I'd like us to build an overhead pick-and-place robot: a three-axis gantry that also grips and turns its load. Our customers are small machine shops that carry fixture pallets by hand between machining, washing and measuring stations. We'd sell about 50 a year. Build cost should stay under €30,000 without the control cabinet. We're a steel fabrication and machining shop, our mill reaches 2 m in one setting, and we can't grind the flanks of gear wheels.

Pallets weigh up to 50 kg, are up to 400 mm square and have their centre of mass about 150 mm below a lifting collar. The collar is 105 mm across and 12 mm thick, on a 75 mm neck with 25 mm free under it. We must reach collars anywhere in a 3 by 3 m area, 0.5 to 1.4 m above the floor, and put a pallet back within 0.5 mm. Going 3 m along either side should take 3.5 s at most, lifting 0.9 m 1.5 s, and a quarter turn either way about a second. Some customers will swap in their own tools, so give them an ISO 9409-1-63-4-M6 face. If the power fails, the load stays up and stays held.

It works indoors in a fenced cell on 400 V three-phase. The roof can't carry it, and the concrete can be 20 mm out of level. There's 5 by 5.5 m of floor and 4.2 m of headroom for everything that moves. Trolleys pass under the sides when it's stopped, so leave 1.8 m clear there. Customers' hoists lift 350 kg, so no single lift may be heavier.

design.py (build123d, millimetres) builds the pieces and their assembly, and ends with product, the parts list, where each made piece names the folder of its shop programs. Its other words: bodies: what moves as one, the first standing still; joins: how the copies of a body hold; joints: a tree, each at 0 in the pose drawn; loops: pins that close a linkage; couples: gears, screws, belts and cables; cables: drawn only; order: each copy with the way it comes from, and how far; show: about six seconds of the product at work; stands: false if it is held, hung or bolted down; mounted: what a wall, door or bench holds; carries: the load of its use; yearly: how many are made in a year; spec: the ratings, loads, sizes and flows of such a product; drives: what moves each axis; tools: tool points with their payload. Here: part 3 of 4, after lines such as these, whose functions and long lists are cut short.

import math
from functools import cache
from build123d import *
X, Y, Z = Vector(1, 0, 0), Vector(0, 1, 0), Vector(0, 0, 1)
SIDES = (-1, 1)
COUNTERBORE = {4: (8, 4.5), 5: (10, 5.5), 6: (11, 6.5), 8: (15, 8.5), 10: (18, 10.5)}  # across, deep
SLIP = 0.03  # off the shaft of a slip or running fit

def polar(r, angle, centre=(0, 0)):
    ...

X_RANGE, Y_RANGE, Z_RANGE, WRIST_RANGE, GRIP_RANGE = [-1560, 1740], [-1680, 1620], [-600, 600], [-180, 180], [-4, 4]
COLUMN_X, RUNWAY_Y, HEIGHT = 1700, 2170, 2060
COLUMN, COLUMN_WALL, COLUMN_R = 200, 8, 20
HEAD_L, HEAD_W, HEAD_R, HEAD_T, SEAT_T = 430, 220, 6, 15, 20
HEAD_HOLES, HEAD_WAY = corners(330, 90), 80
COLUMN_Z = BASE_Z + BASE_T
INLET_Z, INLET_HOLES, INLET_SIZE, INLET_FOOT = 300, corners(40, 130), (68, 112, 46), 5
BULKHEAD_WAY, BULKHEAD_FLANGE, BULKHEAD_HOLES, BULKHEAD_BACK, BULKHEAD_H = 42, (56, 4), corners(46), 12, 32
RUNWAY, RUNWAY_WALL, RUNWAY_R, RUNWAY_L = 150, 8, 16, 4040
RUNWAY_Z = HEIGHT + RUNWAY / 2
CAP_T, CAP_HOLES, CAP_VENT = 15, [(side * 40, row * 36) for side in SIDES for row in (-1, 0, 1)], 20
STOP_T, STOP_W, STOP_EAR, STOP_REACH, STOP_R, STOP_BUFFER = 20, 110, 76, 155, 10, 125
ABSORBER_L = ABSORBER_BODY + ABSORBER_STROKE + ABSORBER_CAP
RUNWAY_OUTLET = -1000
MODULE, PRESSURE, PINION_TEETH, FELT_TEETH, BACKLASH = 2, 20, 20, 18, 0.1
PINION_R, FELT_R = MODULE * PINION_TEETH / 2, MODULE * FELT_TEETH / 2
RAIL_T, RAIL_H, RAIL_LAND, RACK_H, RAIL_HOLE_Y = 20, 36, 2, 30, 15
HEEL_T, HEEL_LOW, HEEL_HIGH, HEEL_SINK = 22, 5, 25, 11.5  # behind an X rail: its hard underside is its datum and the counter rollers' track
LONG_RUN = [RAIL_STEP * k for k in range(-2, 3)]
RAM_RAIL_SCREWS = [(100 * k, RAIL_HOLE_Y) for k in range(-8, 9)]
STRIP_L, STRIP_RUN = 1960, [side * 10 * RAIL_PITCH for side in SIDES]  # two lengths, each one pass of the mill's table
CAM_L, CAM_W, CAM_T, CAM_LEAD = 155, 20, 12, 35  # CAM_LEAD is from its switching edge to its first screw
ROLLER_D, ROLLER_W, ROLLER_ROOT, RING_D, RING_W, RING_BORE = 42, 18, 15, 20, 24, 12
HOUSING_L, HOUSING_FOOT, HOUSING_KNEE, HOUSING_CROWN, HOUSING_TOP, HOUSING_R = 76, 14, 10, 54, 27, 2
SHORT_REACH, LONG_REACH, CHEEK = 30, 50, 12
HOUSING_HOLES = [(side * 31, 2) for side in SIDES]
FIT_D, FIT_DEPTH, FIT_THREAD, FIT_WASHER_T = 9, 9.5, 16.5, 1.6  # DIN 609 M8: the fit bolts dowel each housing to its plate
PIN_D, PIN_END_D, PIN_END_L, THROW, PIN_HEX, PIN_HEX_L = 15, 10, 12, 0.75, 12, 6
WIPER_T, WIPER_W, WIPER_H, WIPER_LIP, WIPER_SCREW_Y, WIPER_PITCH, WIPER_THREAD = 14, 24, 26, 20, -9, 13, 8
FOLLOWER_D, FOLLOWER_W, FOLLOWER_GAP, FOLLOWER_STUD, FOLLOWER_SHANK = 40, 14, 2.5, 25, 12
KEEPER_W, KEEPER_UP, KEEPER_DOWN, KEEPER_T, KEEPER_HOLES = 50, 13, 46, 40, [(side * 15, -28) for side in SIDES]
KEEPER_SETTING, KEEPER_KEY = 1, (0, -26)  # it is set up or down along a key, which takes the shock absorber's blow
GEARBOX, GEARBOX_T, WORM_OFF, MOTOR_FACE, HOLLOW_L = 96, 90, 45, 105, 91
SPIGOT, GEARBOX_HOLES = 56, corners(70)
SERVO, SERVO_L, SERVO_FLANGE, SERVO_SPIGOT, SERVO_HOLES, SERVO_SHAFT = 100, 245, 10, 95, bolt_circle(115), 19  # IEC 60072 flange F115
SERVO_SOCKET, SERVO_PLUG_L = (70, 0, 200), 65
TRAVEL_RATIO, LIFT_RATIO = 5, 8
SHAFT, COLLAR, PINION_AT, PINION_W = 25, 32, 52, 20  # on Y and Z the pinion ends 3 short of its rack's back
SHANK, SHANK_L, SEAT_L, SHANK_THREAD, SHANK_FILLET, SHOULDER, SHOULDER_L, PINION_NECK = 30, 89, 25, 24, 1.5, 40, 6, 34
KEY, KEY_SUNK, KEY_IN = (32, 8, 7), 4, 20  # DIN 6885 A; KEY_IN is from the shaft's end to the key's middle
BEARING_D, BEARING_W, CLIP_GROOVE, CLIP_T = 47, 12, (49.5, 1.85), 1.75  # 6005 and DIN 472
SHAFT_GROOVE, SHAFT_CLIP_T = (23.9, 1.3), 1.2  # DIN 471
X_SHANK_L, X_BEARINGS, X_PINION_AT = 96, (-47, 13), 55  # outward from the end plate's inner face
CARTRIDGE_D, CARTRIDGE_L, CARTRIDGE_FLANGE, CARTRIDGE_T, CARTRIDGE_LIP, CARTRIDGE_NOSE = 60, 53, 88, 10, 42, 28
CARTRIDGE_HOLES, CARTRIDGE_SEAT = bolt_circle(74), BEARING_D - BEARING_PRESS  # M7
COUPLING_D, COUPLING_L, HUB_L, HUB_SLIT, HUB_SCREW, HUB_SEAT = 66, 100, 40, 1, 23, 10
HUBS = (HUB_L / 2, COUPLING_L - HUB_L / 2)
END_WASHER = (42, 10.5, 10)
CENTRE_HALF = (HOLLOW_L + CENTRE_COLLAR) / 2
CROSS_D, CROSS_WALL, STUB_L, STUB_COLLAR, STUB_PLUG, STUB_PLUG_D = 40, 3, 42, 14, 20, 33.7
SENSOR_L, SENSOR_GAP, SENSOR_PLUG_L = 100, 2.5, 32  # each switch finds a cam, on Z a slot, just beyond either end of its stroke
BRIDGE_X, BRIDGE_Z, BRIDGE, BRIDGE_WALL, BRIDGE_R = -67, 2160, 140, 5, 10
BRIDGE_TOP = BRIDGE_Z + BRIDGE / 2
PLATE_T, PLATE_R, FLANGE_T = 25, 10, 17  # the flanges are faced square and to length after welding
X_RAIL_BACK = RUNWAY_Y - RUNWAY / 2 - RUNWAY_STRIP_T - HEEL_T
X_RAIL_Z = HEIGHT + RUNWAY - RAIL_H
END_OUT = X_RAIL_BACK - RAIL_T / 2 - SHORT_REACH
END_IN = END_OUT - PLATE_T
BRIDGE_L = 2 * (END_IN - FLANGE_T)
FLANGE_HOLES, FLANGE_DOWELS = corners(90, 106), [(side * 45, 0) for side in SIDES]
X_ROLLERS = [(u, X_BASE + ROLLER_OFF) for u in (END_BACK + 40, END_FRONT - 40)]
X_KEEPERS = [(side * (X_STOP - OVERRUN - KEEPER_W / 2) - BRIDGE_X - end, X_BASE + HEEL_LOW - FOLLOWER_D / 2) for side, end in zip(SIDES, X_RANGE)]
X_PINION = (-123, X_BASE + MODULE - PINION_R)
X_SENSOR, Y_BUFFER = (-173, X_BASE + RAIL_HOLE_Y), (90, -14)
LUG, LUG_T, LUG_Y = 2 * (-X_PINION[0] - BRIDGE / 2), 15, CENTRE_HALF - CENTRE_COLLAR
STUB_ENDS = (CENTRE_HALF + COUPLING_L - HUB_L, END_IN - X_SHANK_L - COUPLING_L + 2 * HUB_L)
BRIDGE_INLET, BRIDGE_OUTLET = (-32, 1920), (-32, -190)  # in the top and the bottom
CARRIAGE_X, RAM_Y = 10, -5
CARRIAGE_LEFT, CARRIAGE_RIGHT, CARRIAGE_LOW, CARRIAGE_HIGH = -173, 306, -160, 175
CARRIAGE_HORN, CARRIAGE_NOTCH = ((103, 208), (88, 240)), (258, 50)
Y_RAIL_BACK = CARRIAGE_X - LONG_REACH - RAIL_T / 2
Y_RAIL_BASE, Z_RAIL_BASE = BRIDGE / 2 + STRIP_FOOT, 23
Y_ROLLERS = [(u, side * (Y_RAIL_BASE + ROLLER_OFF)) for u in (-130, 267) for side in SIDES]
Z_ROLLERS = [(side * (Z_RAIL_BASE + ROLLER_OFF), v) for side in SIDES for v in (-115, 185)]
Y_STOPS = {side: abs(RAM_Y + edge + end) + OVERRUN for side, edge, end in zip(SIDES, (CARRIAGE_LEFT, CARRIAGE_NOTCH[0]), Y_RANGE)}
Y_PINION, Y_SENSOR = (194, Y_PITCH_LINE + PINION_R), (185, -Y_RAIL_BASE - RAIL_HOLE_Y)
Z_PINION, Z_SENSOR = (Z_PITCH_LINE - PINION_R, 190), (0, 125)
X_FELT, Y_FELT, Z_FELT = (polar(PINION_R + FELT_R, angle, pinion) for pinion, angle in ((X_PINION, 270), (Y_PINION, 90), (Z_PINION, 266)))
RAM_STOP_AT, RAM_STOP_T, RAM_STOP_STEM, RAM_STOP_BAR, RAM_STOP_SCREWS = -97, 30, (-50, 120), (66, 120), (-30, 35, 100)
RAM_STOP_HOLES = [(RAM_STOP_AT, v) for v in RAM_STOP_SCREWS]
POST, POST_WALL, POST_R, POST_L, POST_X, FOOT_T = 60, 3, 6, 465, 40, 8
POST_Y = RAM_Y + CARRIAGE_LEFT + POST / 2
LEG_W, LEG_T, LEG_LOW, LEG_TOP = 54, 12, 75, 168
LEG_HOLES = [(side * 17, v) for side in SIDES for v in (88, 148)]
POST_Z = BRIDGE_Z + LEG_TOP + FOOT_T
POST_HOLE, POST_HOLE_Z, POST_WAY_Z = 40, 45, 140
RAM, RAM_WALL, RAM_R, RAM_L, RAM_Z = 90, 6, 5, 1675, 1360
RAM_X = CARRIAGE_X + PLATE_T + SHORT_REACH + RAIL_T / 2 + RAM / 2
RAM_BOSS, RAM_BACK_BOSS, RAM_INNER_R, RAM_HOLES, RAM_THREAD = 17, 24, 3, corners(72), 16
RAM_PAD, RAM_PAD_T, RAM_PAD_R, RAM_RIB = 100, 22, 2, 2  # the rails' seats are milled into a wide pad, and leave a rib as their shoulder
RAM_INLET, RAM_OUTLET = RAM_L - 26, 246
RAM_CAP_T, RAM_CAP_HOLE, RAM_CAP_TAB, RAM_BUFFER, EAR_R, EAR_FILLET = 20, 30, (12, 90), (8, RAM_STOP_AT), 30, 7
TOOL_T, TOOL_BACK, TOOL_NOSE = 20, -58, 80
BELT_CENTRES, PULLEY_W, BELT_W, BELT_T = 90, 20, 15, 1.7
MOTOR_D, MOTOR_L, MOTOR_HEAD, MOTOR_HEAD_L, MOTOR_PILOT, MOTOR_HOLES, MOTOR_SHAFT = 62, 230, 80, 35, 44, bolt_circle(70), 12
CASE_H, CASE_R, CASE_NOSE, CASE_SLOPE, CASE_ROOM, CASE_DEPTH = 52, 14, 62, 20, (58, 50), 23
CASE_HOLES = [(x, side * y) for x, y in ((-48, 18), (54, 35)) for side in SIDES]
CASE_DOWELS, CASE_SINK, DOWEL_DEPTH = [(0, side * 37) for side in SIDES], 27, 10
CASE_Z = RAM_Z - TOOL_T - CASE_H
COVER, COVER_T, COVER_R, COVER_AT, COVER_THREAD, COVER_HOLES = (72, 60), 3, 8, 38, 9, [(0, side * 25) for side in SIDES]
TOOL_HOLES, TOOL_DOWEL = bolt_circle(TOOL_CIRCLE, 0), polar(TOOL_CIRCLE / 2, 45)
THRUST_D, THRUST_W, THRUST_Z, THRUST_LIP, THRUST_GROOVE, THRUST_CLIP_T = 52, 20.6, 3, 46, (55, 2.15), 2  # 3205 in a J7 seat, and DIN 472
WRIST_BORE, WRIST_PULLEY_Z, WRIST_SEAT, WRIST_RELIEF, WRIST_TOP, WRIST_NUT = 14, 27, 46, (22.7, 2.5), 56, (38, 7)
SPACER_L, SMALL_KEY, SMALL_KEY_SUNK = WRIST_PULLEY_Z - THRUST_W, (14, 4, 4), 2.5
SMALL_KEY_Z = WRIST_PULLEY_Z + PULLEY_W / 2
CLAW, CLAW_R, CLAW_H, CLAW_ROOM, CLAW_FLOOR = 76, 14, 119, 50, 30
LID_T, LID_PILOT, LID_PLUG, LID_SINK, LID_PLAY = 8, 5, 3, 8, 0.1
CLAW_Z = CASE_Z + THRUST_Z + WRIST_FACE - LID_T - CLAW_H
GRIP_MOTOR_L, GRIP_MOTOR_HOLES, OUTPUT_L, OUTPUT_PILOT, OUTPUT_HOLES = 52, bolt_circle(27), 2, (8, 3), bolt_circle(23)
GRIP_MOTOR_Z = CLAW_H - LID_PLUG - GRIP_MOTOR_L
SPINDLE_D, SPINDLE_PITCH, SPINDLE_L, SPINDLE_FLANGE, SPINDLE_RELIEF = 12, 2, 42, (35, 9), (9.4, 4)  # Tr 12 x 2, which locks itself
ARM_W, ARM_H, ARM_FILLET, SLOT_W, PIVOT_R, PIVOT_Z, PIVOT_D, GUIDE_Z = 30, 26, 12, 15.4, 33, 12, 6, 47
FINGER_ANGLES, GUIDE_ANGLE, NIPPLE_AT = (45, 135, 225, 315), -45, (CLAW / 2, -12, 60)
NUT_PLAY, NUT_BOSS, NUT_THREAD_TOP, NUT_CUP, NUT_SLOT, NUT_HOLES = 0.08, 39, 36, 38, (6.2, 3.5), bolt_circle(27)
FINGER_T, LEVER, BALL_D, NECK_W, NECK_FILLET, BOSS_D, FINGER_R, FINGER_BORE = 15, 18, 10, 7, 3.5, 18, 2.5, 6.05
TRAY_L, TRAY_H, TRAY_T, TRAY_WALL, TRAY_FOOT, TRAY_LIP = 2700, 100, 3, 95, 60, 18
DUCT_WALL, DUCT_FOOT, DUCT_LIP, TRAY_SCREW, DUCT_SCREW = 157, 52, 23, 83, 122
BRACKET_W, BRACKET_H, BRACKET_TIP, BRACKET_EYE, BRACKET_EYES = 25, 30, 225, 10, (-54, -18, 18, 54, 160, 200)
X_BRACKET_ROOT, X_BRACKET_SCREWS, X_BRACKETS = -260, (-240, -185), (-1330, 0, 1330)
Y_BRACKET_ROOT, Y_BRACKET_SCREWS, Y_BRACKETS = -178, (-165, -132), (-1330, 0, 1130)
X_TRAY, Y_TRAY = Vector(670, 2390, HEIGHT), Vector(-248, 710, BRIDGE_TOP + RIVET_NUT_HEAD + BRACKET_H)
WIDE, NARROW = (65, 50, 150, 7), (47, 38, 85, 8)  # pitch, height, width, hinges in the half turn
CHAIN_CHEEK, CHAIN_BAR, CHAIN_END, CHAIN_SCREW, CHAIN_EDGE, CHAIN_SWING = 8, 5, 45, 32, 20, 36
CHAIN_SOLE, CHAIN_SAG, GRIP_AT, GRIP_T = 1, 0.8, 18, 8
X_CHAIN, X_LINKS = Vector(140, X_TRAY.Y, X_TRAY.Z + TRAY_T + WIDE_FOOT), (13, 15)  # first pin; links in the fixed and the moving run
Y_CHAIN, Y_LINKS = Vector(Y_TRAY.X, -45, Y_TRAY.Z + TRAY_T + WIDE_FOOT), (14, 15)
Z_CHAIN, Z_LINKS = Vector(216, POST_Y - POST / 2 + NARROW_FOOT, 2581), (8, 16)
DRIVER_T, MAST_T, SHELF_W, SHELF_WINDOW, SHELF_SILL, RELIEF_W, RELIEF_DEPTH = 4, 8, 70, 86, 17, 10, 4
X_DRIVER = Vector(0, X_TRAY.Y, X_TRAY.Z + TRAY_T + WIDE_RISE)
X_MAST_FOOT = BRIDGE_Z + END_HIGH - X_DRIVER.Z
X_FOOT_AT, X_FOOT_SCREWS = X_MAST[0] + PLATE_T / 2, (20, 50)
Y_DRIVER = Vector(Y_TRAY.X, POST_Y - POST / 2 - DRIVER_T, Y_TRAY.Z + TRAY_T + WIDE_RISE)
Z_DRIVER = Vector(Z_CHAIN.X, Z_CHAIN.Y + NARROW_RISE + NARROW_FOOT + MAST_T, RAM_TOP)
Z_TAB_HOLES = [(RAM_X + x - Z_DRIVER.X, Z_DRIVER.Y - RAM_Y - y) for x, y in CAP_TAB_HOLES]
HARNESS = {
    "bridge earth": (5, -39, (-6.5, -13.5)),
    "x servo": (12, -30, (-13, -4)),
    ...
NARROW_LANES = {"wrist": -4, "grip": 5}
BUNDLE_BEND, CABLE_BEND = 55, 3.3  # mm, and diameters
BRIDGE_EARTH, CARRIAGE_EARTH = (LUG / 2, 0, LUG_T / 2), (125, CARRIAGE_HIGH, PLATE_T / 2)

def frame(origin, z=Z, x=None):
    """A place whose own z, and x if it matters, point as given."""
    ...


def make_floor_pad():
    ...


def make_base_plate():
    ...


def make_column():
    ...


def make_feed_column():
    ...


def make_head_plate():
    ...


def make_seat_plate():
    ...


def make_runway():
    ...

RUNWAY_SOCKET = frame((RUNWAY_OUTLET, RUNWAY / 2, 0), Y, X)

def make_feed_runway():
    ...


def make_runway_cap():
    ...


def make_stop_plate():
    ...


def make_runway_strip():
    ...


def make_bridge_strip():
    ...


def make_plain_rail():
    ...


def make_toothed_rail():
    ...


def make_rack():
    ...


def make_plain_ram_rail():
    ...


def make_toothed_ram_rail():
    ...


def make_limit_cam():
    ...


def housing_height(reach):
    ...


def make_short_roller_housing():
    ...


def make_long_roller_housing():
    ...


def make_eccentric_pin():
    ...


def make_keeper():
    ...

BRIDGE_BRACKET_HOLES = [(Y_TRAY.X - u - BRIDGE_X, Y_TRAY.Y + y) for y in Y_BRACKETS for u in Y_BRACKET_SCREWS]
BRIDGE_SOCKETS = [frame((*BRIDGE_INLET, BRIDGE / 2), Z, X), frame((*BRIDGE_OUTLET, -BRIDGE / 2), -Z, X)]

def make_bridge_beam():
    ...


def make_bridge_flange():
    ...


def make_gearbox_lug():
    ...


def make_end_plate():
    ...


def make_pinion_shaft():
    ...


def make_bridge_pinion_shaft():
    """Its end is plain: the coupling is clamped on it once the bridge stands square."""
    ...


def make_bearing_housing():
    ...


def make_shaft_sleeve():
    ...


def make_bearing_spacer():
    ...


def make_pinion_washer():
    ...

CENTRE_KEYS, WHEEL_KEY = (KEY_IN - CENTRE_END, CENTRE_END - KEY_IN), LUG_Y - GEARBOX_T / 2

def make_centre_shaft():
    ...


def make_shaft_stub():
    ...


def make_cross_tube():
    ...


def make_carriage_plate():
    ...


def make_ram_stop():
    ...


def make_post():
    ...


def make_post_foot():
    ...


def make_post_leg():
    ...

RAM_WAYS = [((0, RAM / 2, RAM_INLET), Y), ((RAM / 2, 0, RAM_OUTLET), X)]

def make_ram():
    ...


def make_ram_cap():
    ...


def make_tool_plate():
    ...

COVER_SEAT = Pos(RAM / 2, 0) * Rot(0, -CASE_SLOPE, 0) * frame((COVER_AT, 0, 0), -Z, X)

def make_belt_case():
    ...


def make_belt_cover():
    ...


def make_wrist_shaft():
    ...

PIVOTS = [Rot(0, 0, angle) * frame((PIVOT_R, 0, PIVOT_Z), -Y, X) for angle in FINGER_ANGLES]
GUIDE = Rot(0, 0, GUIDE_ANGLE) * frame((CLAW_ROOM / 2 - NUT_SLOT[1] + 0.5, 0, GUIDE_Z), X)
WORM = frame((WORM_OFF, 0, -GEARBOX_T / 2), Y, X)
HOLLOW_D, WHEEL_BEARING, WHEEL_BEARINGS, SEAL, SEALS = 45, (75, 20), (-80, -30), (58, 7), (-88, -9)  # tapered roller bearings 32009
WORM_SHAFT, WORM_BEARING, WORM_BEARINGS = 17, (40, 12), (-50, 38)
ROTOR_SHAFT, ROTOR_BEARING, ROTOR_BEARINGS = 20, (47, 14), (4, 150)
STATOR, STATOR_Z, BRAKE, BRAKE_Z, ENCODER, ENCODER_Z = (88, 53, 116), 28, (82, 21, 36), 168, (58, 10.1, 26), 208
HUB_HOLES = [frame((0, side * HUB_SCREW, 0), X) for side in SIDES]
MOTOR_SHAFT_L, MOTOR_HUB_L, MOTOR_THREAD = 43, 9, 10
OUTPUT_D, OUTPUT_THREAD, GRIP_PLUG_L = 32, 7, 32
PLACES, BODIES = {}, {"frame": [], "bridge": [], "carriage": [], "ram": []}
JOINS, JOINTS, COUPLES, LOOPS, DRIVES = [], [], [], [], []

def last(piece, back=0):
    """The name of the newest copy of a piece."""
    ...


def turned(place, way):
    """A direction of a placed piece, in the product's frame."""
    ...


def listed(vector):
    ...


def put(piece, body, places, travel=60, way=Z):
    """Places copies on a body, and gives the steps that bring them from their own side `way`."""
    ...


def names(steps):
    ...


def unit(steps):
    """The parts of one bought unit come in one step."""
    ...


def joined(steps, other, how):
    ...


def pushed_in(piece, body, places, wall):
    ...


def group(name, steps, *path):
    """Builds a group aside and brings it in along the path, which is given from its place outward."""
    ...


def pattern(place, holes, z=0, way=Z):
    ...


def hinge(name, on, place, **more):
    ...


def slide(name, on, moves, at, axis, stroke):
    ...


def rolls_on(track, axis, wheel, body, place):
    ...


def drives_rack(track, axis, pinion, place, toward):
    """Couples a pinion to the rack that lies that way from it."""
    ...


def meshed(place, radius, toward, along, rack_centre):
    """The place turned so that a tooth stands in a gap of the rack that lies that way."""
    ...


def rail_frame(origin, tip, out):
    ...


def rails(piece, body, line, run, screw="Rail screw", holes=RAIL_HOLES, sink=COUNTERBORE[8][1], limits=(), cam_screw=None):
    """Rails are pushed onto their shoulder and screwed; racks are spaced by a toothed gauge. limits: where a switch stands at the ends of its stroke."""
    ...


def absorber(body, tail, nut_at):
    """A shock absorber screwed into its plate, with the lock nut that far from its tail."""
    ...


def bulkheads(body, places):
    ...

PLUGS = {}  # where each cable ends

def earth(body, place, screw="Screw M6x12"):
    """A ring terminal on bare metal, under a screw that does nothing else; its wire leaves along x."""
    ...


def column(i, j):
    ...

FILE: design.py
def runway(j):
    at, piece = Pos(0, j * RUNWAY_Y, RUNWAY_Z), "Feed runway" if j > 0 else "Runway"
    line = rail_frame((0, j * X_RAIL_BACK, X_RAIL_Z), Z, Y * -j)
    ends = [at * frame((i * RUNWAY_L / 2, 0, 0), X * i, Y * -j) for i in SIDES]
    seats = [Pos(i * COLUMN_X, j * RUNWAY_Y, HEIGHT - SEAT_T) for i in SIDES]
    steps = put(piece, "frame", [at])
    steps += joined(put("Seat plate", "frame", seats, way=-Z) + put("Runway cap", "frame", ends) + put("Runway strip", "frame", [line * Pos(x, 0) for x in STRIP_RUN]), last(piece), "weld")
    limits = [X * (BRIDGE_X + X_SENSOR[0] + end) for end in X_RANGE if j > 0]
    steps += rails("Toothed rail", "frame", line, LONG_RUN, "Screw M8x50", sink=HEEL_SINK, limits=limits, cam_screw="Screw M8x60")
    for end in ends:
        steps += put("Stop plate", "frame", [end * Pos(0, 0, CAP_T)]) + put("Stop plate screw", "frame", pattern(end, CAP_HOLES, CAP_T + STOP_T - COUNTERBORE[10][1]))
        steps += absorber("frame", end * frame((STOP_BUFFER, 0, CAP_T + STOP_T), -Z), Pos(0, 0, STOP_T))
    if j > 0:
        steps += pushed_in("Cable bushing", "frame", [at * frame((-COLUMN_X, 0, -RUNWAY / 2), -Z)], piece) + bulkheads("frame", [at * RUNWAY_SOCKET])
    heads = [p for seat in seats for p in pattern(seat, HEAD_HOLES, -HEAD_T, -Z)]
    return group(piece.lower(), steps, Z * 200) + put("Head washer", "frame", heads) + put("Head bolt", "frame", [p * Pos(0, 0, 3) for p in heads])


def roller_unit(axis, body, place, outward, housing, track, roller="Roller"):
    """A housing with its roller, eccentric pin and wiper, set on the rail and bolted to its plate."""
    reach, bolt, screw = {"x": (SHORT_REACH, 90, 80), "y": (LONG_REACH, 100, 100), "z": (SHORT_REACH, 80, 80)}[axis]
    top, end = housing_height(reach), math.copysign(1, turned(place, X).dot(outward))
    centre, wiper = place * Pos(THROW, 0, reach), place * frame((end * HOUSING_L / 2, 0, reach), X * end, Z * -end)
    steps = put(housing, body, [place])
    name = f"{axis} roller {len(PLACES[housing])}"
    steps += unit(put(roller, name, [centre], way=-Y) + put(f"{roller} inner ring", body, [centre]))
    steps += put("Eccentric pin", body, [place * Pos(0, 0, reach)])
    steps += put("Eccentric set screw", body, [place * frame((0, (PIN_D - SLIP) / 2 + 16, top - CHEEK / 2), Y)])
    steps += put("Wiper", body, [wiper]) + put("Wiper screw", body, pattern(wiper, [(side * WIPER_PITCH / 2, WIPER_SCREW_Y) for side in SIDES], WIPER_T))
    hinge(name, body, centre)
    rolls_on(track, axis, last(roller), name, centre)
    steps = group(f"{name} unit", steps, turned(place, Y) * (ROLLER_D / 2 - ROLLER_ROOT), turned(place, Z) * 100)
    steps += put("Fit washer", body, pattern(place, HOUSING_HOLES, top)) + put(f"Fit bolt M8x{bolt}", body, pattern(place, HOUSING_HOLES, top + FIT_WASHER_T), bolt)
    if axis == "x":
        steps += put("Washer M8", body, pattern(place, HOUSING_HOLES, -PLATE_T, -Z), 20) + put("Fit bolt nut", body, pattern(place, HOUSING_HOLES, -PLATE_T - 1.6, -Z), 20)
    return steps + put(f"Screw M6x{screw}", body, [place * Pos(0, 0, top + PIN_HEX_L)], screw)


def felt_pinion(axis, body, place, shaft="Pinion shaft"):
    """An oiled felt gear in mesh with the newest pinion."""
    pinion = PLACES[shaft][-1]
    offset = (pinion.inverse() * place).position
    toward = -turned(pinion, Vector(offset.X, offset.Y).normalized())
    along = toward.cross(turned(pinion, Z))
    place = meshed(place, FELT_R, toward, along, place.position.dot(along) - PINION_R * math.atan2(offset.Y, offset.X))
    steps = put("Felt pinion axle", body, [place])
    name = f"felt pinion {len(PLACES['Felt pinion axle'])}"
    steps += put("Felt pinion", name, [place])
    hinge(name, body, place)
    ratio = -PINION_TEETH / FELT_TEETH * turned(place, Z).dot(turned(PINIONS[axis], Z))
    COUPLES.append({"follows": name, "drive": f"{axis} pinion", "ratio": round(ratio, 6), "between": [last("Felt pinion"), last(shaft)]})
    return unit(steps)


def sensor(axis, body, face, nut_at):
    plug = face * Pos(0, 0, SENSOR_L - SENSOR_PLUG_L / 4)
    PLUGS[f"{axis} switch"] = (plug * Pos(0, 0, SENSOR_PLUG_L)).position
    return put("Reference switch", body, [face], SENSOR_L) + put("Switch nut", body, [face * Pos(0, 0, nut_at)], SENSOR_L) + put("Switch plug", body, [plug], 20)


def keys(body, shaft, place, spots, piece="Key", floor=SHAFT / 2 - KEY_SUNK):
    return joined(put(piece, body, [place * frame((floor, 0, z), X, Z) for z in spots], 15), shaft, "press")


def servo_drive(axis, body, place, clock):
    """The gearbox at a place and its motor, whose socket is turned by clock. The hollow shaft belongs to the pinion's body."""
    kind, ratio = ("Lift", LIFT_RATIO) if axis == "z" else ("Travel", TRAVEL_RATIO)
    pinion, rotor, worm = f"{axis} pinion", f"{axis} rotor", place * WORM
    motor = worm * Pos(0, 0, MOTOR_FACE)
    housing = motor * Rot(0, 0, clock)
    plug = housing * frame(SERVO_SOCKET, -Z)
    steps = unit(
        put(f"{kind} gearbox case", body, [place], 80, -Z)
        + put(f"{kind} worm wheel", pinion, [frame(place.position, turned(place, Z), turned(PINIONS[axis], X))])
        + put(f"{kind} wheel bearing", body, [place * Pos(0, 0, z) for z in WHEEL_BEARINGS])
        + put(f"{kind} lip seal", body, [place * Pos(0, 0, z) for z in SEALS])
        + put(f"{kind} worm", rotor, [worm])
        + put(f"{kind} worm bearing", body, [worm * Pos(0, 0, z) for z in WORM_BEARINGS])
    )
    if axis == "x":
        steps += put("Screw M8x30", body, pattern(place, GEARBOX_HOLES, LUG_T))
    else:  # a spanner reaches these behind the rails, and the gearbox comes off with its pinion
        steps += put("Washer M8", body, pattern(place, GEARBOX_HOLES, PLATE_T)) + put("Gearbox bolt", body, pattern(place, GEARBOX_HOLES, PLATE_T + 1.6))
    steps += unit(
        put("Servo housing", body, [housing])
        + put("Servo stator", body, [motor * Pos(0, 0, STATOR_Z)])
        + put("Servo rotor", rotor, [motor])
        + put("Servo bearing", body, [motor * Pos(0, 0, z) for z in ROTOR_BEARINGS])
        + put("Servo brake", body, [motor * Pos(0, 0, BRAKE_Z)])
        + put("Servo encoder", body, [motor * Pos(0, 0, ENCODER_Z)])
    )
    steps += put("Screw M8x20", body, pattern(motor, SERVO_HOLES, SERVO_FLANGE), SERVO_L + 20) + put("Servo plug", body, [plug], 25)
    hinge(pinion, body, PINIONS[axis])
    hinge(rotor, body, worm)
    COUPLES.append({"follows": rotor, "drive": pinion, "ratio": ratio, "between": [last(f"{kind} worm"), last(f"{kind} worm wheel")], "unit": True})
    newtons = 1000 * ratio * WORM_EFFICIENCY / PINION_R
    DRIVES.append({"joint": axis, "by": [last("Servo stator"), last("Servo rotor")], "rated": round(SERVO_RATED * newtons),
                   "peak": round(SERVO_PEAK * newtons), "speed": SPEEDS[axis], "brake": True})
    PLUGS[f"{axis} servo"] = (plug * Pos(0, 0, SERVO_PLUG_L)).position
    return steps


SERVO_RATED, SERVO_PEAK, WORM_EFFICIENCY = 6, 18, 0.85
SPEEDS = {"x": 1875, "y": 1875, "z": 1125}  # 4,480 and 4,300 rpm at the motors
BEAM = Pos(BRIDGE_X, 0, BRIDGE_Z)
PLATE = frame((CARRIAGE_X, RAM_Y, BRIDGE_Z), X, Y)
RAM_FOOT = Pos(RAM_X, RAM_Y, RAM_Z)
PINIONS = {
    "x": meshed(BEAM * frame((X_PINION[0], 0, X_PINION[1]), Y), PINION_R, Z, X, 0),
    "y": meshed(PLATE * frame((*Y_PINION, PLATE_T), -Z), PINION_R, -Z, Y, 0),
    "z": meshed(PLATE * Pos(*Z_PINION), PINION_R, Y, Z, RAM_Z + RAM_L / 2),
}


def bridge_end(j):
    """One half of the cross shaft, its pinion, and the end plate that carries it."""
    shaft = frame(PINIONS["x"].position, Y * j, turned(PINIONS["x"], X))
    pinion, couplings = shaft * Pos(0, 0, END_IN), [shaft * Pos(0, 0, z) for z in (CENTRE_HALF, STUB_ENDS[1] - HUB_L)]
    side = "far" if j > 0 else "near"

    def on_plate(spot, y=END_OUT, way=1):
        return BEAM * frame((spot[0], j * y, spot[1]), Y * j * way, X * -j * way)

    steps = joined(put("Bridge dowel", "bridge", [on_plate(spot, END_IN - 14) for spot in FLANGE_DOWELS]), last("Bridge flange", j < 0), "press")
    steps += put("End plate", "bridge", [BEAM * frame((0, j * (END_IN + END_OUT) / 2 + PLATE_T / 2, 0), -Y, X)], 100, Z * -j)
    steps += put("End plate screw", "bridge", [on_plate(spot) for spot in FLANGE_HOLES])
    cartridge = put("Bearing housing", "bridge", [frame(pinion.position, Y * j, X)])
    for z in reversed(X_BEARINGS):
        seat = [pinion * Pos(0, 0, z)]
        if z < 0:
            between = [pinion * Pos(0, 0, z + BEARING_W)]
            cartridge += put("Bearing spacer", "bridge", between, 80, -Z) + put("Shaft sleeve", "x pinion", between, 80, -Z)
        cartridge += unit(joined(put("Pinion bearing outer ring", "bridge", seat, 80, -Z), last("Bearing housing"), "press")
                          + put("Pinion bearing inner ring", "x pinion", seat))
    cartridge += joined(put("Pinion circlip", "bridge", [pinion * Pos(0, 0, X_BEARINGS[0] - CLIP_T)], way=-Z), last("Bearing housing"), "snap")
    cartridge += put("Bridge pinion shaft", "x pinion", [pinion], X_SHANK_L + CARTRIDGE_NOSE + 10)
    pinion_shaft = last("Bridge pinion shaft")
    JOINS.extend([last("Pinion bearing inner ring", k), pinion_shaft, "press"] for k in (0, 1))
    cartridge += joined(put("Shaft circlip", "x pinion", [pinion * Pos(0, 0, X_BEARINGS[0] - SHAFT_CLIP_T)], way=-Z), pinion_shaft, "snap")
    steps += group(f"{side} pinion", cartridge, Y * j * -120)
    steps += put("Screw M6x20", "bridge", pattern(on_plate(X_PINION, END_IN, -1), CARTRIDGE_HOLES, CARTRIDGE_T), 120)
    steps += put("Coupling", "x pinion", couplings, 50, X)
    cross = put("Cross tube", "x pinion", [shaft * Pos(0, 0, STUB_ENDS[0] + STUB_L + STUB_COLLAR)])
    stubs = [shaft * Pos(0, 0, STUB_ENDS[0]), shaft * frame((0, 0, STUB_ENDS[1]), -Z, X)]
    cross += joined(put("Shaft stub", "x pinion", stubs, way=-Z), last("Cross tube"), "weld")
    cross += keys("x pinion", last("Shaft stub", 1), stubs[0], [KEY_IN]) + keys("x pinion", last("Shaft stub"), stubs[1], [KEY_IN])
    steps += group(f"{side} cross shaft", cross, turned(shaft, X) * -60)
    gripped = [last("Centre shaft"), last("Shaft stub", 1), last("Shaft stub"), pinion_shaft]
    for hub, end in zip([place * Pos(0, 0, z) for place in couplings for z in HUBS], gripped):
        steps += joined(put("Coupling cap", "x pinion", [hub], 50, -X), end, "clamp")
        steps += put("Screw M8x25", "x pinion", [hub * hole * frame((0, 0, -HUB_SEAT), -Z) for hole in HUB_HOLES], 50)
    for spot in X_KEEPERS:
        follower, heads = on_plate(spot, END_OUT + KEEPER_T), pattern(on_plate(spot), KEEPER_HOLES, -PLATE_T, -Z)
        keeper = put("Keeper", "bridge", [on_plate(spot)])
        keeper += joined(put("Key", "bridge", [on_plate(spot) * frame((*KEEPER_KEY, KEY_SUNK), -Z, Y)], 15), last("Keeper"), "press")
        steps += group(last("Keeper").lower(), keeper, Y * j * 60)
        steps += put("Washer M10", "bridge", heads) + put("Keeper screw", "bridge", [p * Pos(0, 0, 2) for p in heads])
        name = f"counter roller {len(PLACES['Keeper'])}"
        steps += unit(put("Counter roller stud", "bridge", [follower]) + put("Counter roller", name, [follower]))
        hinge(name, "bridge", follower * Pos(0, 0, FOLLOWER_GAP + FOLLOWER_W / 2))
        rolls_on("Toothed rail", "x", last("Counter roller"), name, follower)
    tail = Y_STOPS[j] + ABSORBER_L
    steps += felt_pinion("x", "bridge", on_plate(X_FELT), "Bridge pinion shaft") + absorber("bridge", on_plate(Y_BUFFER, tail, -1), frame((0, 0, tail - END_OUT), -Z))
    if j > 0:
        drives_rack("Toothed rail", "x", pinion_shaft, pinion, Z)
        face = X_RAIL_BACK - RAIL_T - CAM_T - SENSOR_GAP
        steps += sensor("x", "bridge", on_plate(X_SENSOR, face, -1), face - END_IN)
    return steps


def bridge():
    slide("x", "frame", "bridge", BEAM.position, X, X_RANGE)
    lines = [rail_frame((Y_RAIL_BACK, 0, BRIDGE_Z + side * Y_RAIL_BASE), Z * side, X) for side in SIDES]
    strips, gearbox = [line * Pos(x, 0) for line in lines for x in STRIP_RUN], frame(PINIONS["x"].position + Y * LUG_Y, Y, -Z)
    steps = put("Bridge beam", "bridge", [BEAM])
    welded = put("Bridge flange", "bridge", [BEAM * frame((0, j * BRIDGE_L / 2, 0), Y * j, X) for j in SIDES])
    steps += joined(welded + put("Bridge strip", "bridge", strips, way=Y) + put("Gearbox lug", "bridge", [gearbox], way=Y), last("Bridge beam"), "weld")
    steps += bulkheads("bridge", [BEAM * socket for socket in BRIDGE_SOCKETS])
    steps += joined(put("Rivet nut", "bridge", pattern(BEAM, BRIDGE_BRACKET_HOLES, BRIDGE / 2)), last("Bridge beam"), "crimp")
    steps += earth("bridge", gearbox * frame(BRIDGE_EARTH, X, Y))
    steps += rails("Plain rail", "bridge", lines[0], LONG_RUN, "Screw M8x20", limits=[Y * (RAM_Y + Y_SENSOR[0] + end) for end in Y_RANGE], cam_screw="Screw M8x35")
    steps += rails("Plain rail", "bridge", lines[1], LONG_RUN, None)
    steps += rails("Rack", "bridge", rail_frame((Y_RAIL_BACK + RAIL_T, 0, BRIDGE_Z + Y_RAIL_BASE + RACK_H), -Z, X), LONG_RUN, "Screw M8x40")  # these also hold the upper rail
    steps += servo_drive("x", "bridge", gearbox, 90)
    centre = put("Centre shaft", "x pinion", [PINIONS["x"]]) + keys("x pinion", last("Centre shaft"), PINIONS["x"], CENTRE_KEYS)
    centre += keys("x pinion", last("Centre shaft"), PINIONS["x"], [WHEEL_KEY], floor=SHANK / 2 - KEY_SUNK)
    steps += group("centre shaft", centre, Y * 200) + bridge_end(-1) + bridge_end(1)
    steps = group("bridge", steps, Z * -400)
    for j in SIDES:  # the far rollers locate the bridge, the near ones float
        for u, v in X_ROLLERS:
            steps += roller_unit("x", "bridge", BEAM * frame((u, j * END_OUT, v), Y * j, X * -j), X * u,
                                 "X roller housing", "Toothed rail", "Roller" if j > 0 else "Floating roller")
    return steps


def ram():
    top, tool = RAM_FOOT * Pos(0, 0, RAM_L), RAM_FOOT * Pos(0, 0, -TOOL_T)
    steps = put("Ram", "ram", [RAM_FOOT])
    for piece, side in (("Plain ram rail", -1), ("Toothed ram rail", 1)):
        steps += rails(piece, "ram", RAM_FOOT * rail_frame((-RAM / 2, side * Z_RAIL_BASE, RAM_L / 2), Y * side, -X), [0], holes=RAM_RAIL_SCREWS)
    steps += pushed_in("Small bushing", "ram", [RAM_FOOT * frame(at, way) for at, way in RAM_WAYS], "Ram")
    steps += put("Ram cap", "ram", [top]) + put("Screw M8x30", "ram", pattern(top, RAM_HOLES, RAM_CAP_T - COUNTERBORE[8][1]))
    steps += put("Tool plate", "ram", [tool], way=-Z) + put("Screw M8x30", "ram", pattern(tool, RAM_HOLES, COUNTERBORE[8][1], -Z))
    for seat, plate_t in ((top * frame((*RAM_BUFFER, 0), -Z), RAM_CAP_T), (RAM_FOOT * Pos(*RAM_BUFFER), TOOL_T)):  # for service the ram hangs on the upper one
        steps += put("Buffer", "ram", [seat]) + put("Buffer nut", "ram", [seat * frame((0, 0, -plate_t), -Z)])
    return group("ram", steps, Y * 5, X * 200)


def carriage():
    slide("y", "bridge", "carriage", PLATE.position, Y, Y_RANGE)
    slide("z", "carriage", "ram", (RAM_X, RAM_Y, BRIDGE_Z), Z, Z_RANGE)
    steps, drives = put("Carriage plate", "carriage", [PLATE]), {}
    for axis, felt, clock in (("y", frame((*Y_FELT, 0), -Z), -90), ("z", Pos(*Z_FELT, PLATE_T), 180)):
        pinion, body = PINIONS[axis], f"{axis} pinion"
        out = turned(pinion, Z)
        drive = servo_drive(axis, "carriage", frame(pinion.position, out, Z.cross(out)), clock)
        shaft = put("Pinion shaft", body, [pinion]) + keys(body, last("Pinion shaft"), pinion, [KEY_IN - SHANK_L], floor=SHANK / 2 - KEY_SUNK)
        drive += group(f"{body} shaft", shaft, out * 120)
        end = pinion * frame((0, 0, -HOLLOW_L), -Z)
        drive += put("Pinion washer", body, [end]) + put("Pinion screw", body, [end * Pos(0, 0, END_WASHER[2])])
        drives[axis] = drive + felt_pinion(axis, "carriage", PLATE * felt)
    steps += drives["z"]
    y_face, z_face = Y_RAIL_BACK + RAIL_T + CAM_T + SENSOR_GAP - CARRIAGE_X, RAM_X - RAM / 2 - RAM_RIB - SENSOR_GAP - CARRIAGE_X
    steps += sensor("y", "carriage", PLATE * Pos(*Y_SENSOR, y_face), PLATE_T - y_face) + sensor("z", "carriage", PLATE * frame((*Z_SENSOR, z_face), -Z), z_face)
    steps += ram()
    drives_rack("Rack", "y", last("Pinion shaft", 1), PINIONS["y"], -Z)
    drives_rack("Toothed ram rail", "z", last("Pinion shaft"), PINIONS["z"], Y)
    for u, v in Z_ROLLERS:
        steps += roller_unit("z", "carriage", PLATE * frame((u, v, PLATE_T), Z, Y * -u), Z * v, "Z roller housing", "Toothed ram rail" if u > 0 else "Plain ram rail")
    steps += drives["y"]  # its gearbox covers the set screw of a Z roller, so the Z eccentrics are set and locked first
    steps += put("Ram stop", "carriage", [PLATE * frame((RAM_STOP_AT + RAM_STOP_T / 2, 0, PLATE_T), -X, Z)], way=X)
    steps += put("Ram stop screw", "carriage", pattern(PLATE, RAM_STOP_HOLES, PLATE_T + RAM_STOP_BAR[1]), 150)
    steps = group("carriage", steps + earth("carriage", PLATE * frame(CARRIAGE_EARTH, Y, -Z)), Z * 8, X * 300)
    for u, v in Y_ROLLERS:
        steps += roller_unit("y", "carriage", PLATE * frame((u, v, 0), -Z, X * -v), Y * u, "Y roller housing", "Plain rail")
    return steps


def wrist():
    case, motor = Pos(RAM_X, RAM_Y, CASE_Z), RAM_FOOT * Pos(BELT_CENTRES, 0)
    shaft = case * Pos(0, 0, THRUST_Z)
    wheel, key_top = shaft * Pos(0, 0, WRIST_PULLEY_Z), MOTOR_SHAFT / 2 - SMALL_KEY_SUNK + SMALL_KEY[2]
    hinge("wrist", "ram", shaft, range=WRIST_RANGE)
    hinge("claw rotor", "ram", motor)
    drive = unit(put("Claw motor", "ram", [motor]) + put("Claw rotor", "claw rotor", [motor]))
    drive += put("Motor pulley", "claw rotor", [wheel * Pos(BELT_CENTRES, 0)], way=-Z)
    drive += put("Pulley set screw", "claw rotor", [wheel * frame((BELT_CENTRES + key_top + 5, 0, PULLEY_W + MOTOR_HUB_L / 2), X)], 15)
    steps = group("wrist motor", drive, Z * 80) + put("Screw M5x20", "ram", pattern(motor, MOTOR_HOLES, COUNTERBORE[5][1] - TOOL_T, -Z))
    steps += put("Claw plug", "ram", [motor * Pos(0, 0, MOTOR_L)])
    inside = put("Belt case", "ram", [case])
    inside += unit(joined(put("Spindle bearing outer ring", "ram", [shaft]), last("Belt case"), "press") + put("Spindle bearing inner ring", "wrist", [shaft]))
    inside += joined(put("Spindle circlip", "ram", [shaft * Pos(0, 0, THRUST_W)]), last("Belt case"), "snap")
    inside += joined(put("Wrist shaft", "wrist", [shaft], 80, -Z), last("Spindle bearing inner ring"), "press")
    inside += put("Pulley spacer", "wrist", [shaft * Pos(0, 0, THRUST_W)])
    inside += keys("wrist", last("Wrist shaft"), shaft, [SMALL_KEY_Z], "Small key", SHAFT / 2 - SMALL_KEY_SUNK)
    inside += put("Spindle pulley", "wrist", [wheel]) + put("Spindle nut", "wrist", [wheel * Pos(0, 0, PULLEY_W)])
    # The endless belt is laid in slack; once the case is on, it is led onto the motor's pulley through the window and tensioned
    inside += [{"put": names(put("Belt", "ram", [wheel * Pos(0, 0, (PULLEY_W - BELT_W) / 2)])), "in_place": "wound"}]
    inside += joined(put("Dowel 6x20", "ram", pattern(case, CASE_DOWELS, CASE_H - DOWEL_DEPTH)), last("Belt case"), "press")
    steps += group("belt case", inside, Z * -80) + put("Screw M6x40", "ram", pattern(case, CASE_HOLES, CASE_SINK, -Z), 100)
    COUPLES.append({"follows": "claw rotor", "drive": "wrist", "between": [last("Motor pulley"), last("Spindle pulley")], "belt": last("Belt")})
    DRIVES.append({"joint": "wrist", "by": [last("Claw motor"), last("Claw rotor")], "rated": 12, "peak": 18, "speed": 360, "brake": True})  # 9 N m through 24 : 32
    PLUGS["wrist"] = (motor * Pos(-26, 0, RAM_OUTLET)).position
    return steps + put("Belt cover", "ram", [case * COVER_SEAT]) + put("Screw M4x10", "ram", pattern(case * COVER_SEAT, COVER_HOLES, COVER_T))


def claw():
    body = Pos(RAM_X, RAM_Y, CLAW_Z)
    lid, motor, nut = body * Pos(0, 0, CLAW_H), body * Pos(0, 0, GRIP_MOTOR_Z), body * Pos(0, 0, PIVOT_Z) * Rot(0, 0, GUIDE_ANGLE)
    spindle = motor * Pos(0, 0, -OUTPUT_L)
    slide("grip", "wrist", "claw nut", nut.position, Z, GRIP_RANGE)
    hinge("claw spindle", "wrist", spindle)
    drive = unit(put("Grip motor", "wrist", [motor]) + put("Grip rotor", "claw spindle", [motor])) + put("Claw lid", "wrist", [lid])
    drive += put("Screw M5x16", "wrist", pattern(lid, GRIP_MOTOR_HOLES, LID_T + LID_PILOT - LID_SINK))
    drive += joined(put("Dowel 6x20", "wrist", pattern(lid, [TOOL_DOWEL], LID_T / 2 - DOWEL_DEPTH)), last("Claw lid"), "press")
    drive += put("Claw spindle", "claw spindle", [spindle], way=-Z)
    drive += put("Screw M4x10", "claw spindle", pattern(spindle, OUTPUT_HOLES, COUNTERBORE[4][1] - SPINDLE_FLANGE[1], -Z))
    slider = put("Claw yoke", "claw nut", [nut]) + put("Claw nut", "claw nut", [nut])
    slider += put("Screw M5x25", "claw nut", pattern(nut, NUT_HOLES, NUT_THREAD_TOP - COUNTERBORE[5][1]))
    hand = put("Claw body", "wrist", [body]) + group("grip drive", drive + group("nut and yoke", slider, Z * -60), Z * 130)
    hand += joined(put("Guide pin", "wrist", [body * GUIDE]), last("Claw body"), "press") + put("Grease nipple", "wrist", [body * frame(NIPPLE_AT, X)])
    for k, pivot in enumerate(body * place for place in PIVOTS):
        name = f"finger {k + 1}"
        hand += put("Finger", name, [pivot * Pos(0, 0, -FINGER_T / 2)], way=X)
        back = pivot * frame((0, 0, -ARM_W / 2), -Z, Y)
        hand += put("Pivot screw", "wrist", [pivot * Pos(0, 0, -ARM_W / 2)]) + put("Pivot washer", "wrist", [back]) + put("Pivot nut", "wrist", [back * Pos(0, 0, 2)])
        hinge(name, "wrist", pivot, range=[-14, 14])
        LOOPS.append({"between": ["claw nut", name], "type": "slot", "at": listed((pivot * Pos(-LEVER, 0)).position),
                      "axis": listed(turned(pivot, Z)), "along": listed(turned(pivot, X))})
    hand += put("Grip plug", "wrist", [motor * Pos(0, 0, GRIP_MOTOR_L)])  # its lead has the slack to be plugged before the claw goes on
    COUPLES.append({"follows": "claw spindle", "drive": "grip", "ratio": -360 / SPINDLE_PITCH, "between": [last("Claw spindle"), last("Claw nut")]})
    DRIVES.append({"joint": "grip", "by": [last("Grip motor"), last("Grip rotor")], "rated": 3400, "peak": 5100, "speed": 12.5})  # 3.5 N m on a thread of 31% efficiency
    PLUGS["grip"] = (motor * Pos(0, 0, GRIP_MOTOR_L + GRIP_PLUG_L)).position
    return group("claw", hand, Z * -150) + put("Screw M6x110", "wrist", pattern(body, TOOL_HOLES, ARM_H, -Z), 150)


def tray(body, place, bracket, spots, screw, screws, way):
    """Three brackets, screwed from that way, and the three folded walls on them."""
    brackets = [place * Pos(at, 0) for at in spots]
    steps = put(bracket, body, brackets, way=way)
    steps += put(screw, body, [p for at in brackets for p in pattern(at, [(0, y) for y in screws], min(way.Z, 0) * BRACKET_H, way)])
    steps += put("Duct side", body, [place], 150) + put("Tray side", body, [place, place * Rot(0, 0, 180)], 150)
    return steps + put("Screw M6x12", body, pattern(place, [(x, y) for x in spots for y in (-TRAY_SCREW, TRAY_SCREW, DUCT_SCREW)], TRAY_T), 120)


def chain_drivers():
    x, y, z = frame(X_DRIVER, X, Y), frame(Y_DRIVER, -Y, X), frame(Z_DRIVER, Y, -X)
    mast = put("X chain mast", "bridge", [x]) + joined(put("X chain driver", "bridge", [x], way=-Z), last("X chain mast"), "weld")
    steps = group("mast", mast, Z * 60) + put("Screw M8x25", "bridge", [x * frame((X_FOOT_AT, X_MAST_FOOT + MAST_T, -at), Y) for at in X_FOOT_SCREWS], 30)
    post, leg = Pos(POST_X, POST_Y, POST_Z), PLATE * Pos(POST_Y - RAM_Y, 0, PLATE_T)
    welded = put("Post", "carriage", [post])  # the Y driver is welded on by its web and by the end of its shelf
    welded += joined(put("Post foot", "carriage", [post * Pos(0, 0, -FOOT_T)], way=-Z) + put("Y chain driver", "carriage", [y], 100), last("Post"), "weld")
    welded += joined(put("Post leg", "carriage", [leg], way=-Y), last("Post foot"), "weld")
    steps += group("post", welded, Y * -100) + put("Screw M8x30", "carriage", pattern(leg, LEG_HOLES, LEG_T))
    steps += pushed_in("Post plug", "carriage", [post * Pos(0, 0, POST_L)], "Post")
    steps += pushed_in("Small bushing", "carriage", [post * frame((side * POST / 2, 0, POST_WAY_Z), X * side) for side in SIDES], "Post")
    return steps + put("Z chain driver", "ram", [z], 100) + put("Screw M6x20", "ram", [z * frame((-u, -MAST_T, -at), -Y) for u, at in Z_TAB_HOLES])

# Each chain: its first pin with x along the fixed run and z toward the moving one, its size and links, its two bodies, and its travel for each mm of the axis
CHAINS = {
    "x": (frame(X_CHAIN, Z, X), WIDE, X_LINKS, "frame", "bridge", 1),
    "y": (frame(Y_CHAIN, Z, Y), WIDE, Y_LINKS, "bridge", "carriage", 1),
    "z": (frame(Z_CHAIN, Y, -Z), NARROW, Z_LINKS, "carriage", "ram", -1),
}


def link_angles(axis, travel=0):
    """The direction of each link of a chain when its axis has moved so far: the bend rolls on by half of it."""
    _, (pitch, _, _, turn), (fixed, moving), _, _, way = CHAINS[axis]
    rolled = sag = 0
    for _ in range(30):
        angles = [min(max(k + 1 - fixed - rolled, 0) * 180 / turn, 180 + sag) for k in range(fixed + moving + turn - 1)]
        x, z = (sum(polar(1, angle)[k] for angle in angles) for k in (0, 1))
        rolled += (fixed - moving + way * travel / pitch - x) / 2
        sag += math.degrees(z - 1 / math.tan(math.pi / 2 / turn)) / (moving - rolled + 1)
    return angles


def link_places(axis):
    """The place of each link, and last that of the moving end."""
    start, size = CHAINS[axis][:2]
    places, at = [], Vector()
    for angle in [*link_angles(axis), 180]:
        places.append(start * Pos(at) * Rot(0, -angle, 0))
        at += X.rotate(Axis.Y, -angle) * size[0]
    return places


def chain(axis):
    start, size, _, fixed, moving, _ = CHAINS[axis]
    kind, (*links, end), on = "Wide" if size == WIDE else "Narrow", link_places(axis), fixed

    def feet(place, way, foot, lift=CHAIN_BAR):
        return pattern(place, [(way * CHAIN_SCREW, side * (size[2] / 2 - CHAIN_EDGE)) for side in SIDES], foot * (size[1] / 2 + CHAIN_SOLE - lift), Z * -foot)

    def clipped(steps):
        return [{"put": names(steps), "in_place": "opened"}]

    def bracket(which, body, place, way):
        return unit(put(f"{kind} chain {which} end", body, [place]) + put(f"{kind} strain relief", body, [place * Pos(way * GRIP_AT, 0)]))

    def bolted(body, place, way, foot, sheet):
        nuts = [seat * Rot(180, 0, 0) for seat in feet(place, way, foot, -sheet)]
        return put("Chain screw", body, feet(place, way, foot)) + put("Chain nut", body, nuts, 20)

    steps = bracket("fixed", fixed, start, -1) + bolted(fixed, start, -1, -1, TRAY_T if size == WIDE else DRIVER_T)
    for k, (before, place) in enumerate(zip([start, *links], links), 1):
        name, bent = f"{axis} chain {k}", turned(place, X).get_angle(turned(before, X))
        steps += clipped(put(f"{kind} chain link", name, [place]))
        # The stop dogs let a link bend one way only; the first one also rests on its tray
        swing = {"range": [round(limit - bent, 2) for limit in (-CHAIN_SAG, CHAIN_SWING)], **({"limp": True} if k > 1 else {})}
        hinge(name, on, place * frame((0, 0, 0), -Y), **swing)
        on = name
    LOOPS.append({"between": [on, moving], "at": listed(end.position), "axis": listed(turned(end, Y))})
    steps += clipped(bracket("moving", moving, end, 1))
    return steps + (bolted(moving, end, 1, 1, DRIVER_T) if size == WIDE else put("Screw M6x12", moving, feet(end, 1, -1)))


ORDER = [step for j in SIDES for step in column(-1, j) + column(1, j) + runway(j)] + bridge() + carriage() + wrist() + claw()
ORDER += tray("frame", frame(X_TRAY, Z, X), "Runway bracket", X_BRACKETS, "Screw M8x40", X_BRACKET_SCREWS, -Z)
ORDER += tray("bridge", frame(Y_TRAY, Z, Y), "Bridge bracket", Y_BRACKETS, "Screw M8x50", Y_BRACKET_SCREWS, Z)
ORDER += chain_drivers() + chain("x") + chain("y") + chain("z")


# The cables' ways


def run(body, points, radius, across=X, spot=(0, 0)):
    """The start and the end of each rounded corner of a line, for a cable at that spot in the bundle."""
    through, points = [], [Vector(p) for p in points]
    for before, corner, after in zip(points, points[1:], points[2:]):
        into, out = (corner - before).normalized(), (after - corner).normalized()
        angle = into.get_angle(out)
        reach, beyond = radius * math.tan(math.radians(angle / 2)), across.rotate(Axis((0, 0, 0), into.cross(out)), angle)
        for at, way, side in ((corner - into * reach, into, across), (corner + out * reach, out, beyond)):
            through.append([body, listed(at + side * spot[0] + way.cross(side) * spot[1]), listed(way)])
        across = beyond
    return through


def through_chain(axis, lane):
    size = CHAINS[axis][1]
    return [[f"{axis} chain {k}", listed((place * Pos(size[0] / 2, lane)).position), listed(turned(place, X))] for k, place in enumerate(link_places(axis)[:-1], 1)]


def parted(whole):
    """The leads of a cable: it ends on each side of every bulkhead connector that it passes."""
    leads = [whole["through"][:1]]
    for (body, at, way), after in zip(whole["through"], whole["through"][1:]):
        at, way = Vector(at), Vector(way)
        for socket in PLACES["Bulkhead socket"]:
            near, far = sorted(((socket * Pos(0, 0, z)).position - at).dot(way) for z in (-BULKHEAD_BACK, BULKHEAD_H))
            if 0 < near < far < (Vector(after[1]) - at).dot(way) and (socket.position - at).cross(way).length < BULKHEAD_WAY / 2:
                leads[-1].append([body, listed(at + way * near), listed(way)])
                leads.append([[body, listed(at + way * far), listed(way)]])
        leads[-1].append(after)
    return [{**whole, "through": lead} for lead in leads]


def cable(name):
    d, lane, spot = HARNESS[name]
    plug, bend = PLUGS[name], CABLE_BEND * d

    def ends(body, *points):
        line = [through[-1][1], *points, plug]
        return {"d": d, "finish": "black rubber", "through": through + run(body, line, bend) + [[body, listed(plug), listed((plug - Vector(line[-2])).normalized())]]}

    # Up the feed column and along the far runway to the X chain
    inlet = Vector(-COLUMN_X, RUNWAY_Y + COLUMN / 2 + INLET_SIZE[2] - 20, COLUMN_Z + INLET_Z)
    line = [inlet, (-COLUMN_X, RUNWAY_Y, inlet.Z), (-COLUMN_X, RUNWAY_Y, RUNWAY_Z), (RUNWAY_OUTLET, RUNWAY_Y, RUNWAY_Z),
            (RUNWAY_OUTLET, X_TRAY.Y - 95, RUNWAY_Z), (RUNWAY_OUTLET, X_CHAIN.Y, X_CHAIN.Z), X_CHAIN]
    through = [["frame", listed(inlet - X * spot[0] - Z * spot[1]), listed(-Y)], *run("frame", line, BUNDLE_BEND, -X, spot)]
    through += [["frame", listed(X_CHAIN - X * CHAIN_END + Y * lane), listed(X)], *through_chain("x", lane)]

    # Down through the driver's window, and into the bridge
    end = (link_places("x")[-1] * Pos(0, lane)).position
    drop, low = end.X - 42, BRIDGE_TOP + 58
    clear = BRIDGE / 2 + BULKHEAD_H + BUNDLE_BEND + 3
    entry, outlet = (BEAM.position + Vector(*at, side * clear) for at, side in ((BRIDGE_INLET, 1), (BRIDGE_OUTLET, -1)))
    through += run("bridge", [end, (drop, end.Y, end.Z), (drop, end.Y, low - 30 - lane), (drop, END_IN, low - 30 - lane)], 38)
    if name == "x switch":
        return ends("bridge", (drop, RUNWAY_Y + 90, low - 30 - lane), (entry.X - 25, RUNWAY_Y, low), (entry.X - 25, END_IN - 10, low - 20),
                    (entry.X - 35, END_IN - 35, BRIDGE_TOP + 12), (plug.X, plug.Y - 40, BRIDGE_TOP + 12), plug - Y * 40)
    line = [(drop, X_TRAY.Y - 120, low - 30), (entry.X, RUNWAY_Y - 20, entry.Z), entry, (entry.X, entry.Y, BRIDGE_Z),
            (outlet.X, outlet.Y, BRIDGE_Z), outlet, (Y_CHAIN.X, outlet.Y, outlet.Z), (Y_CHAIN.X, outlet.Y, Y_CHAIN.Z), Y_CHAIN]
    across = Z.cross(Vector(line[1]) - Vector(line[0])).normalized()
    if name in ("x servo", "bridge earth"):
        through += run("bridge", line[:-2], BUNDLE_BEND, across, spot)
        last_leg = [plug + X * 90] if name == "x servo" else [plug - X * 40 - Z * 45, plug - X * 40]
        return ends("bridge", Vector(through[-1][1]) - X * 70, *last_leg)

    # The bundle spreads into the Y chain's lanes over the whole of its last bend, up through the tray's open floor
    through += [*run("bridge", line, BUNDLE_BEND, across, spot)[:-1], ["bridge", listed(Y_CHAIN - Y * CHAIN_END - X * lane), listed(Y)], *through_chain("y", lane)]

    # Back under the shelf, and out to the carriage's plugs
    end = (link_places("y")[-1] * Pos(0, lane)).position + Y * 2
    under, aisle = end - Z * 82, CARRIAGE_X - GEARBOX_T - 30
    through += run("carriage", [end + Y, end - Y * 40, under - Y * 40, under + Y], 40)
    if name == "z servo":
        return ends("carriage", (under.X, plug.Y, under.Z), (plug.X, plug.Y, under.Z))
    if name == "y servo":
        return ends("carriage", under + Y * 60, (aisle, under.Y + 60, under.Z - 20), (aisle, plug.Y, plug.Z - 90), plug - Z * 90)
    if name == "z switch":
        return ends("carriage", under + Y * 74, (aisle - 14, under.Y + 74, under.Z), (aisle, plug.Y, plug.Z))
    if name == "carriage earth":
        return ends("carriage", under + Y * 80, (aisle - 14, under.Y + 80, under.Z - 45), (aisle - 8, plug.Y, plug.Z))
    if name == "y switch":
        over, gap = BRIDGE_Z + CARRIAGE_HIGH + 18, RAM_Y + CARRIAGE_HORN[0][0] + 6
        return ends("carriage", under + Y * 69, (aisle - 14, under.Y + 69, under.Z - 35), (aisle, gap, over), (plug.X + 10, gap, over),
                    (plug.X + 30, gap, BRIDGE_Z), plug + X * 30)

    # Through the post and the Z chain, and down inside the ram, where the claw's lead has its length to twist with the wrist
    lane = NARROW_LANES[name]
    post, start = Vector(POST_X, POST_Y + lane, POST_Z + POST_WAY_Z), Z_CHAIN + Vector(-lane, lane)
    crest, end = start + Z * (CHAIN_END + 8), link_places("z")[-1].position + Vector(-lane, lane)
    line = [under, (under.X, under.Y + 36 + lane, under.Z), (aisle, under.Y + 36 + lane, under.Z), post - X * 70, post + X * 90, (post.X + 90, crest.Y, crest.Z), crest, start]
    through += [*run("carriage", line, bend), *through_chain("z", lane), ["ram", listed(end), listed(Z)]]
    top, x = RAM_Z + RAM_INLET, RAM_X - lane
    return ends("ram", (end.X, end.Y, top), (x, end.Y, top), (x, RAM_Y, top), (RAM_X + 8 * (name == "wrist"), RAM_Y, RAM_Z + RAM_OUTLET))


def frame_earth():
    """The short lead from the base connector's earth contact to the feed column."""
    d, lug = HARNESS["bridge earth"][0], PLUGS["frame earth"]
    corner = lug + X * (3 * d + 0.5)
    contact = corner + Y * 23
    return {"d": d, "finish": "yellow rubber", "through": [["frame", listed(contact), listed(-Y)], *run("frame", [contact, corner, lug], 3 * d), ["frame", listed(lug), listed(-X)]]}


def glide(start, end, seconds):
    moving = [axis for axis in CHAINS if end[axis] != start[axis]]
    if not moving:
        return [{"move": {"grip": end["grip"]}, "seconds": seconds}]
    count = max(math.ceil(3 * abs(end[axis] - start[axis]) / CHAINS[axis][1][0]) for axis in moving)
    steps, times = [], [seconds * math.acos(1 - 2 * k / count) / math.pi for k in range(count + 1)]
    for k in range(1, count + 1):
        move = {axis: start[axis] + (end[axis] - start[axis]) * k / count for axis in [*moving, "wrist", "grip"]}
        for axis in moving:
            turns = [0, *(now - drawn for now, drawn in zip(link_angles(axis, move[axis]), link_angles(axis)))]
            move.update({f"{axis} chain {n}": turns[n] - turns[n - 1] for n in range(2, len(turns) - 1)})
        steps.append({"move": {name: round(value, 4) for name, value in move.items()}, "seconds": round(times[k] - times[k - 1], 3), "steady": True})
    return steps


# One cycle: reach down, grip, lift, carry across the cell with a quarter turn, set down, let go and rise; x, y, z, wrist, grip and seconds
CYCLE = [
    (0, 0, 0, 0, 0, 0), (-400, 500, 0, -45, -4, 0.9), (-400, 500, -500, -45, -4, 0.8), (-400, 500, -500, -45, 3, 0.6), (-400, 500, 100, -45, 3, 0.9),
    (1250, -1150, 100, 45, 3, 1.9), (1250, -1150, -300, 45, 3, 0.7), (1250, -1150, -300, 45, -4, 0.6), (1250, -1150, 0, 45, -4, 0.6),
]
POSES = [dict(zip(("x", "y", "z", "wrist", "grip"), row)) for row in CYCLE]


if __name__ == "__main__":
    assembly = Compound(children=[
        *[place * make_floor_pad() for place in PLACES["Floor pad"]],  # Floor pad
        *[place * make_base_plate() for place in PLACES["Base plate"]],  # Base plate
        *[place * make_column() for place in PLACES["Column"]],  # Column
        *[place * make_feed_column() for place in PLACES["Feed column"]],  # Feed column
        *[place * make_head_plate() for place in PLACES["Head plate"]],  # Head plate
        *[place * make_seat_plate() for place in PLACES["Seat plate"]],  # Seat plate
        *[place * make_runway() for place in PLACES["Runway"]],  # Runway
        *[place * make_feed_runway() for place in PLACES["Feed runway"]],  # Feed runway
        *[place * make_runway_cap() for place in PLACES["Runway cap"]],  # Runway cap
        *[place * make_runway_strip() for place in PLACES["Runway strip"]],  # Runway strip
        *[place * make_stop_plate() for place in PLACES["Stop plate"]],  # Stop plate
        *[place * make_toothed_rail() for place in PLACES["Toothed rail"]],  # Toothed rail
        *[place * make_plain_rail() for place in PLACES["Plain rail"]],  # Plain rail
        *[place * make_rack() for place in PLACES["Rack"]],  # Rack
        *[place * make_plain_ram_rail() for place in PLACES["Plain ram rail"]],  # Plain ram rail
        *[place * make_toothed_ram_rail() for place in PLACES["Toothed ram rail"]],  # Toothed ram rail
        *[place * make_limit_cam() for place in PLACES["Limit cam"]],  # Limit cam
        *[place * make_bridge_beam() for place in PLACES["Bridge beam"]],  # Bridge beam
        *[place * make_bridge_flange() for place in PLACES["Bridge flange"]],  # Bridge flange
        *[place * make_bridge_strip() for place in PLACES["Bridge strip"]],  # Bridge strip
        *[place * make_gearbox_lug() for place in PLACES["Gearbox lug"]],  # Gearbox lug
        *[place * make_end_plate() for place in PLACES["End plate"]],  # End plate
        *[place * make_keeper() for place in PLACES["Keeper"]],  # Keeper
        *[place * make_centre_shaft() for place in PLACES["Centre shaft"]],  # Centre shaft
        *[place * make_cross_tube() for place in PLACES["Cross tube"]],  # Cross tube
        *[place * make_shaft_stub() for place in PLACES["Shaft stub"]],  # Shaft stub
        *[place * make_bearing_housing() for place in PLACES["Bearing housing"]],  # Bearing housing
        *[place * make_shaft_sleeve() for place in PLACES["Shaft sleeve"]],  # Shaft sleeve
        *[place * make_bearing_spacer() for place in PLACES["Bearing spacer"]],  # Bearing spacer
        *[place * make_bridge_pinion_shaft() for place in PLACES["Bridge pinion shaft"]],  # Bridge pinion shaft
        *[place * make_pinion_shaft() for place in PLACES["Pinion shaft"]],  # Pinion shaft
        *[place * make_pinion_washer() for place in PLACES["Pinion washer"]],  # Pinion washer
        *[place * make_short_roller_housing() for place in PLACES["X roller housing"]],  # X roller housing
        *[place * make_long_roller_housing() for place in PLACES["Y roller housing"]],  # Y roller housing
        *[place * make_short_roller_housing() for place in PLACES["Z roller housing"]],  # Z roller housing
        *[place * make_eccentric_pin() for place in PLACES["Eccentric pin"]],  # Eccentric pin
        *[place * make_carriage_plate() for place in PLACES["Carriage plate"]],  # Carriage plate
        *[place * make_ram_stop() for place in PLACES["Ram stop"]],  # Ram stop
        *[place * make_post() for place in PLACES["Post"]],  # Post
        *[place * make_post_foot() for place in PLACES["Post foot"]],  # Post foot
        *[place * make_post_leg() for place in PLACES["Post leg"]],  # Post leg
        *[place * make_ram() for place in PLACES["Ram"]],  # Ram
        *[place * make_ram_cap() for place in PLACES["Ram cap"]],  # Ram cap
        *[place * make_tool_plate() for place in PLACES["Tool plate"]],  # Tool plate
        *[place * make_belt_case() for place in PLACES["Belt case"]],  # Belt case
        *[place * make_belt_cover() for place in PLACES["Belt cover"]],  # Belt cover
        *[place * make_wrist_shaft() for place in PLACES["Wrist shaft"]],  # Wrist shaft
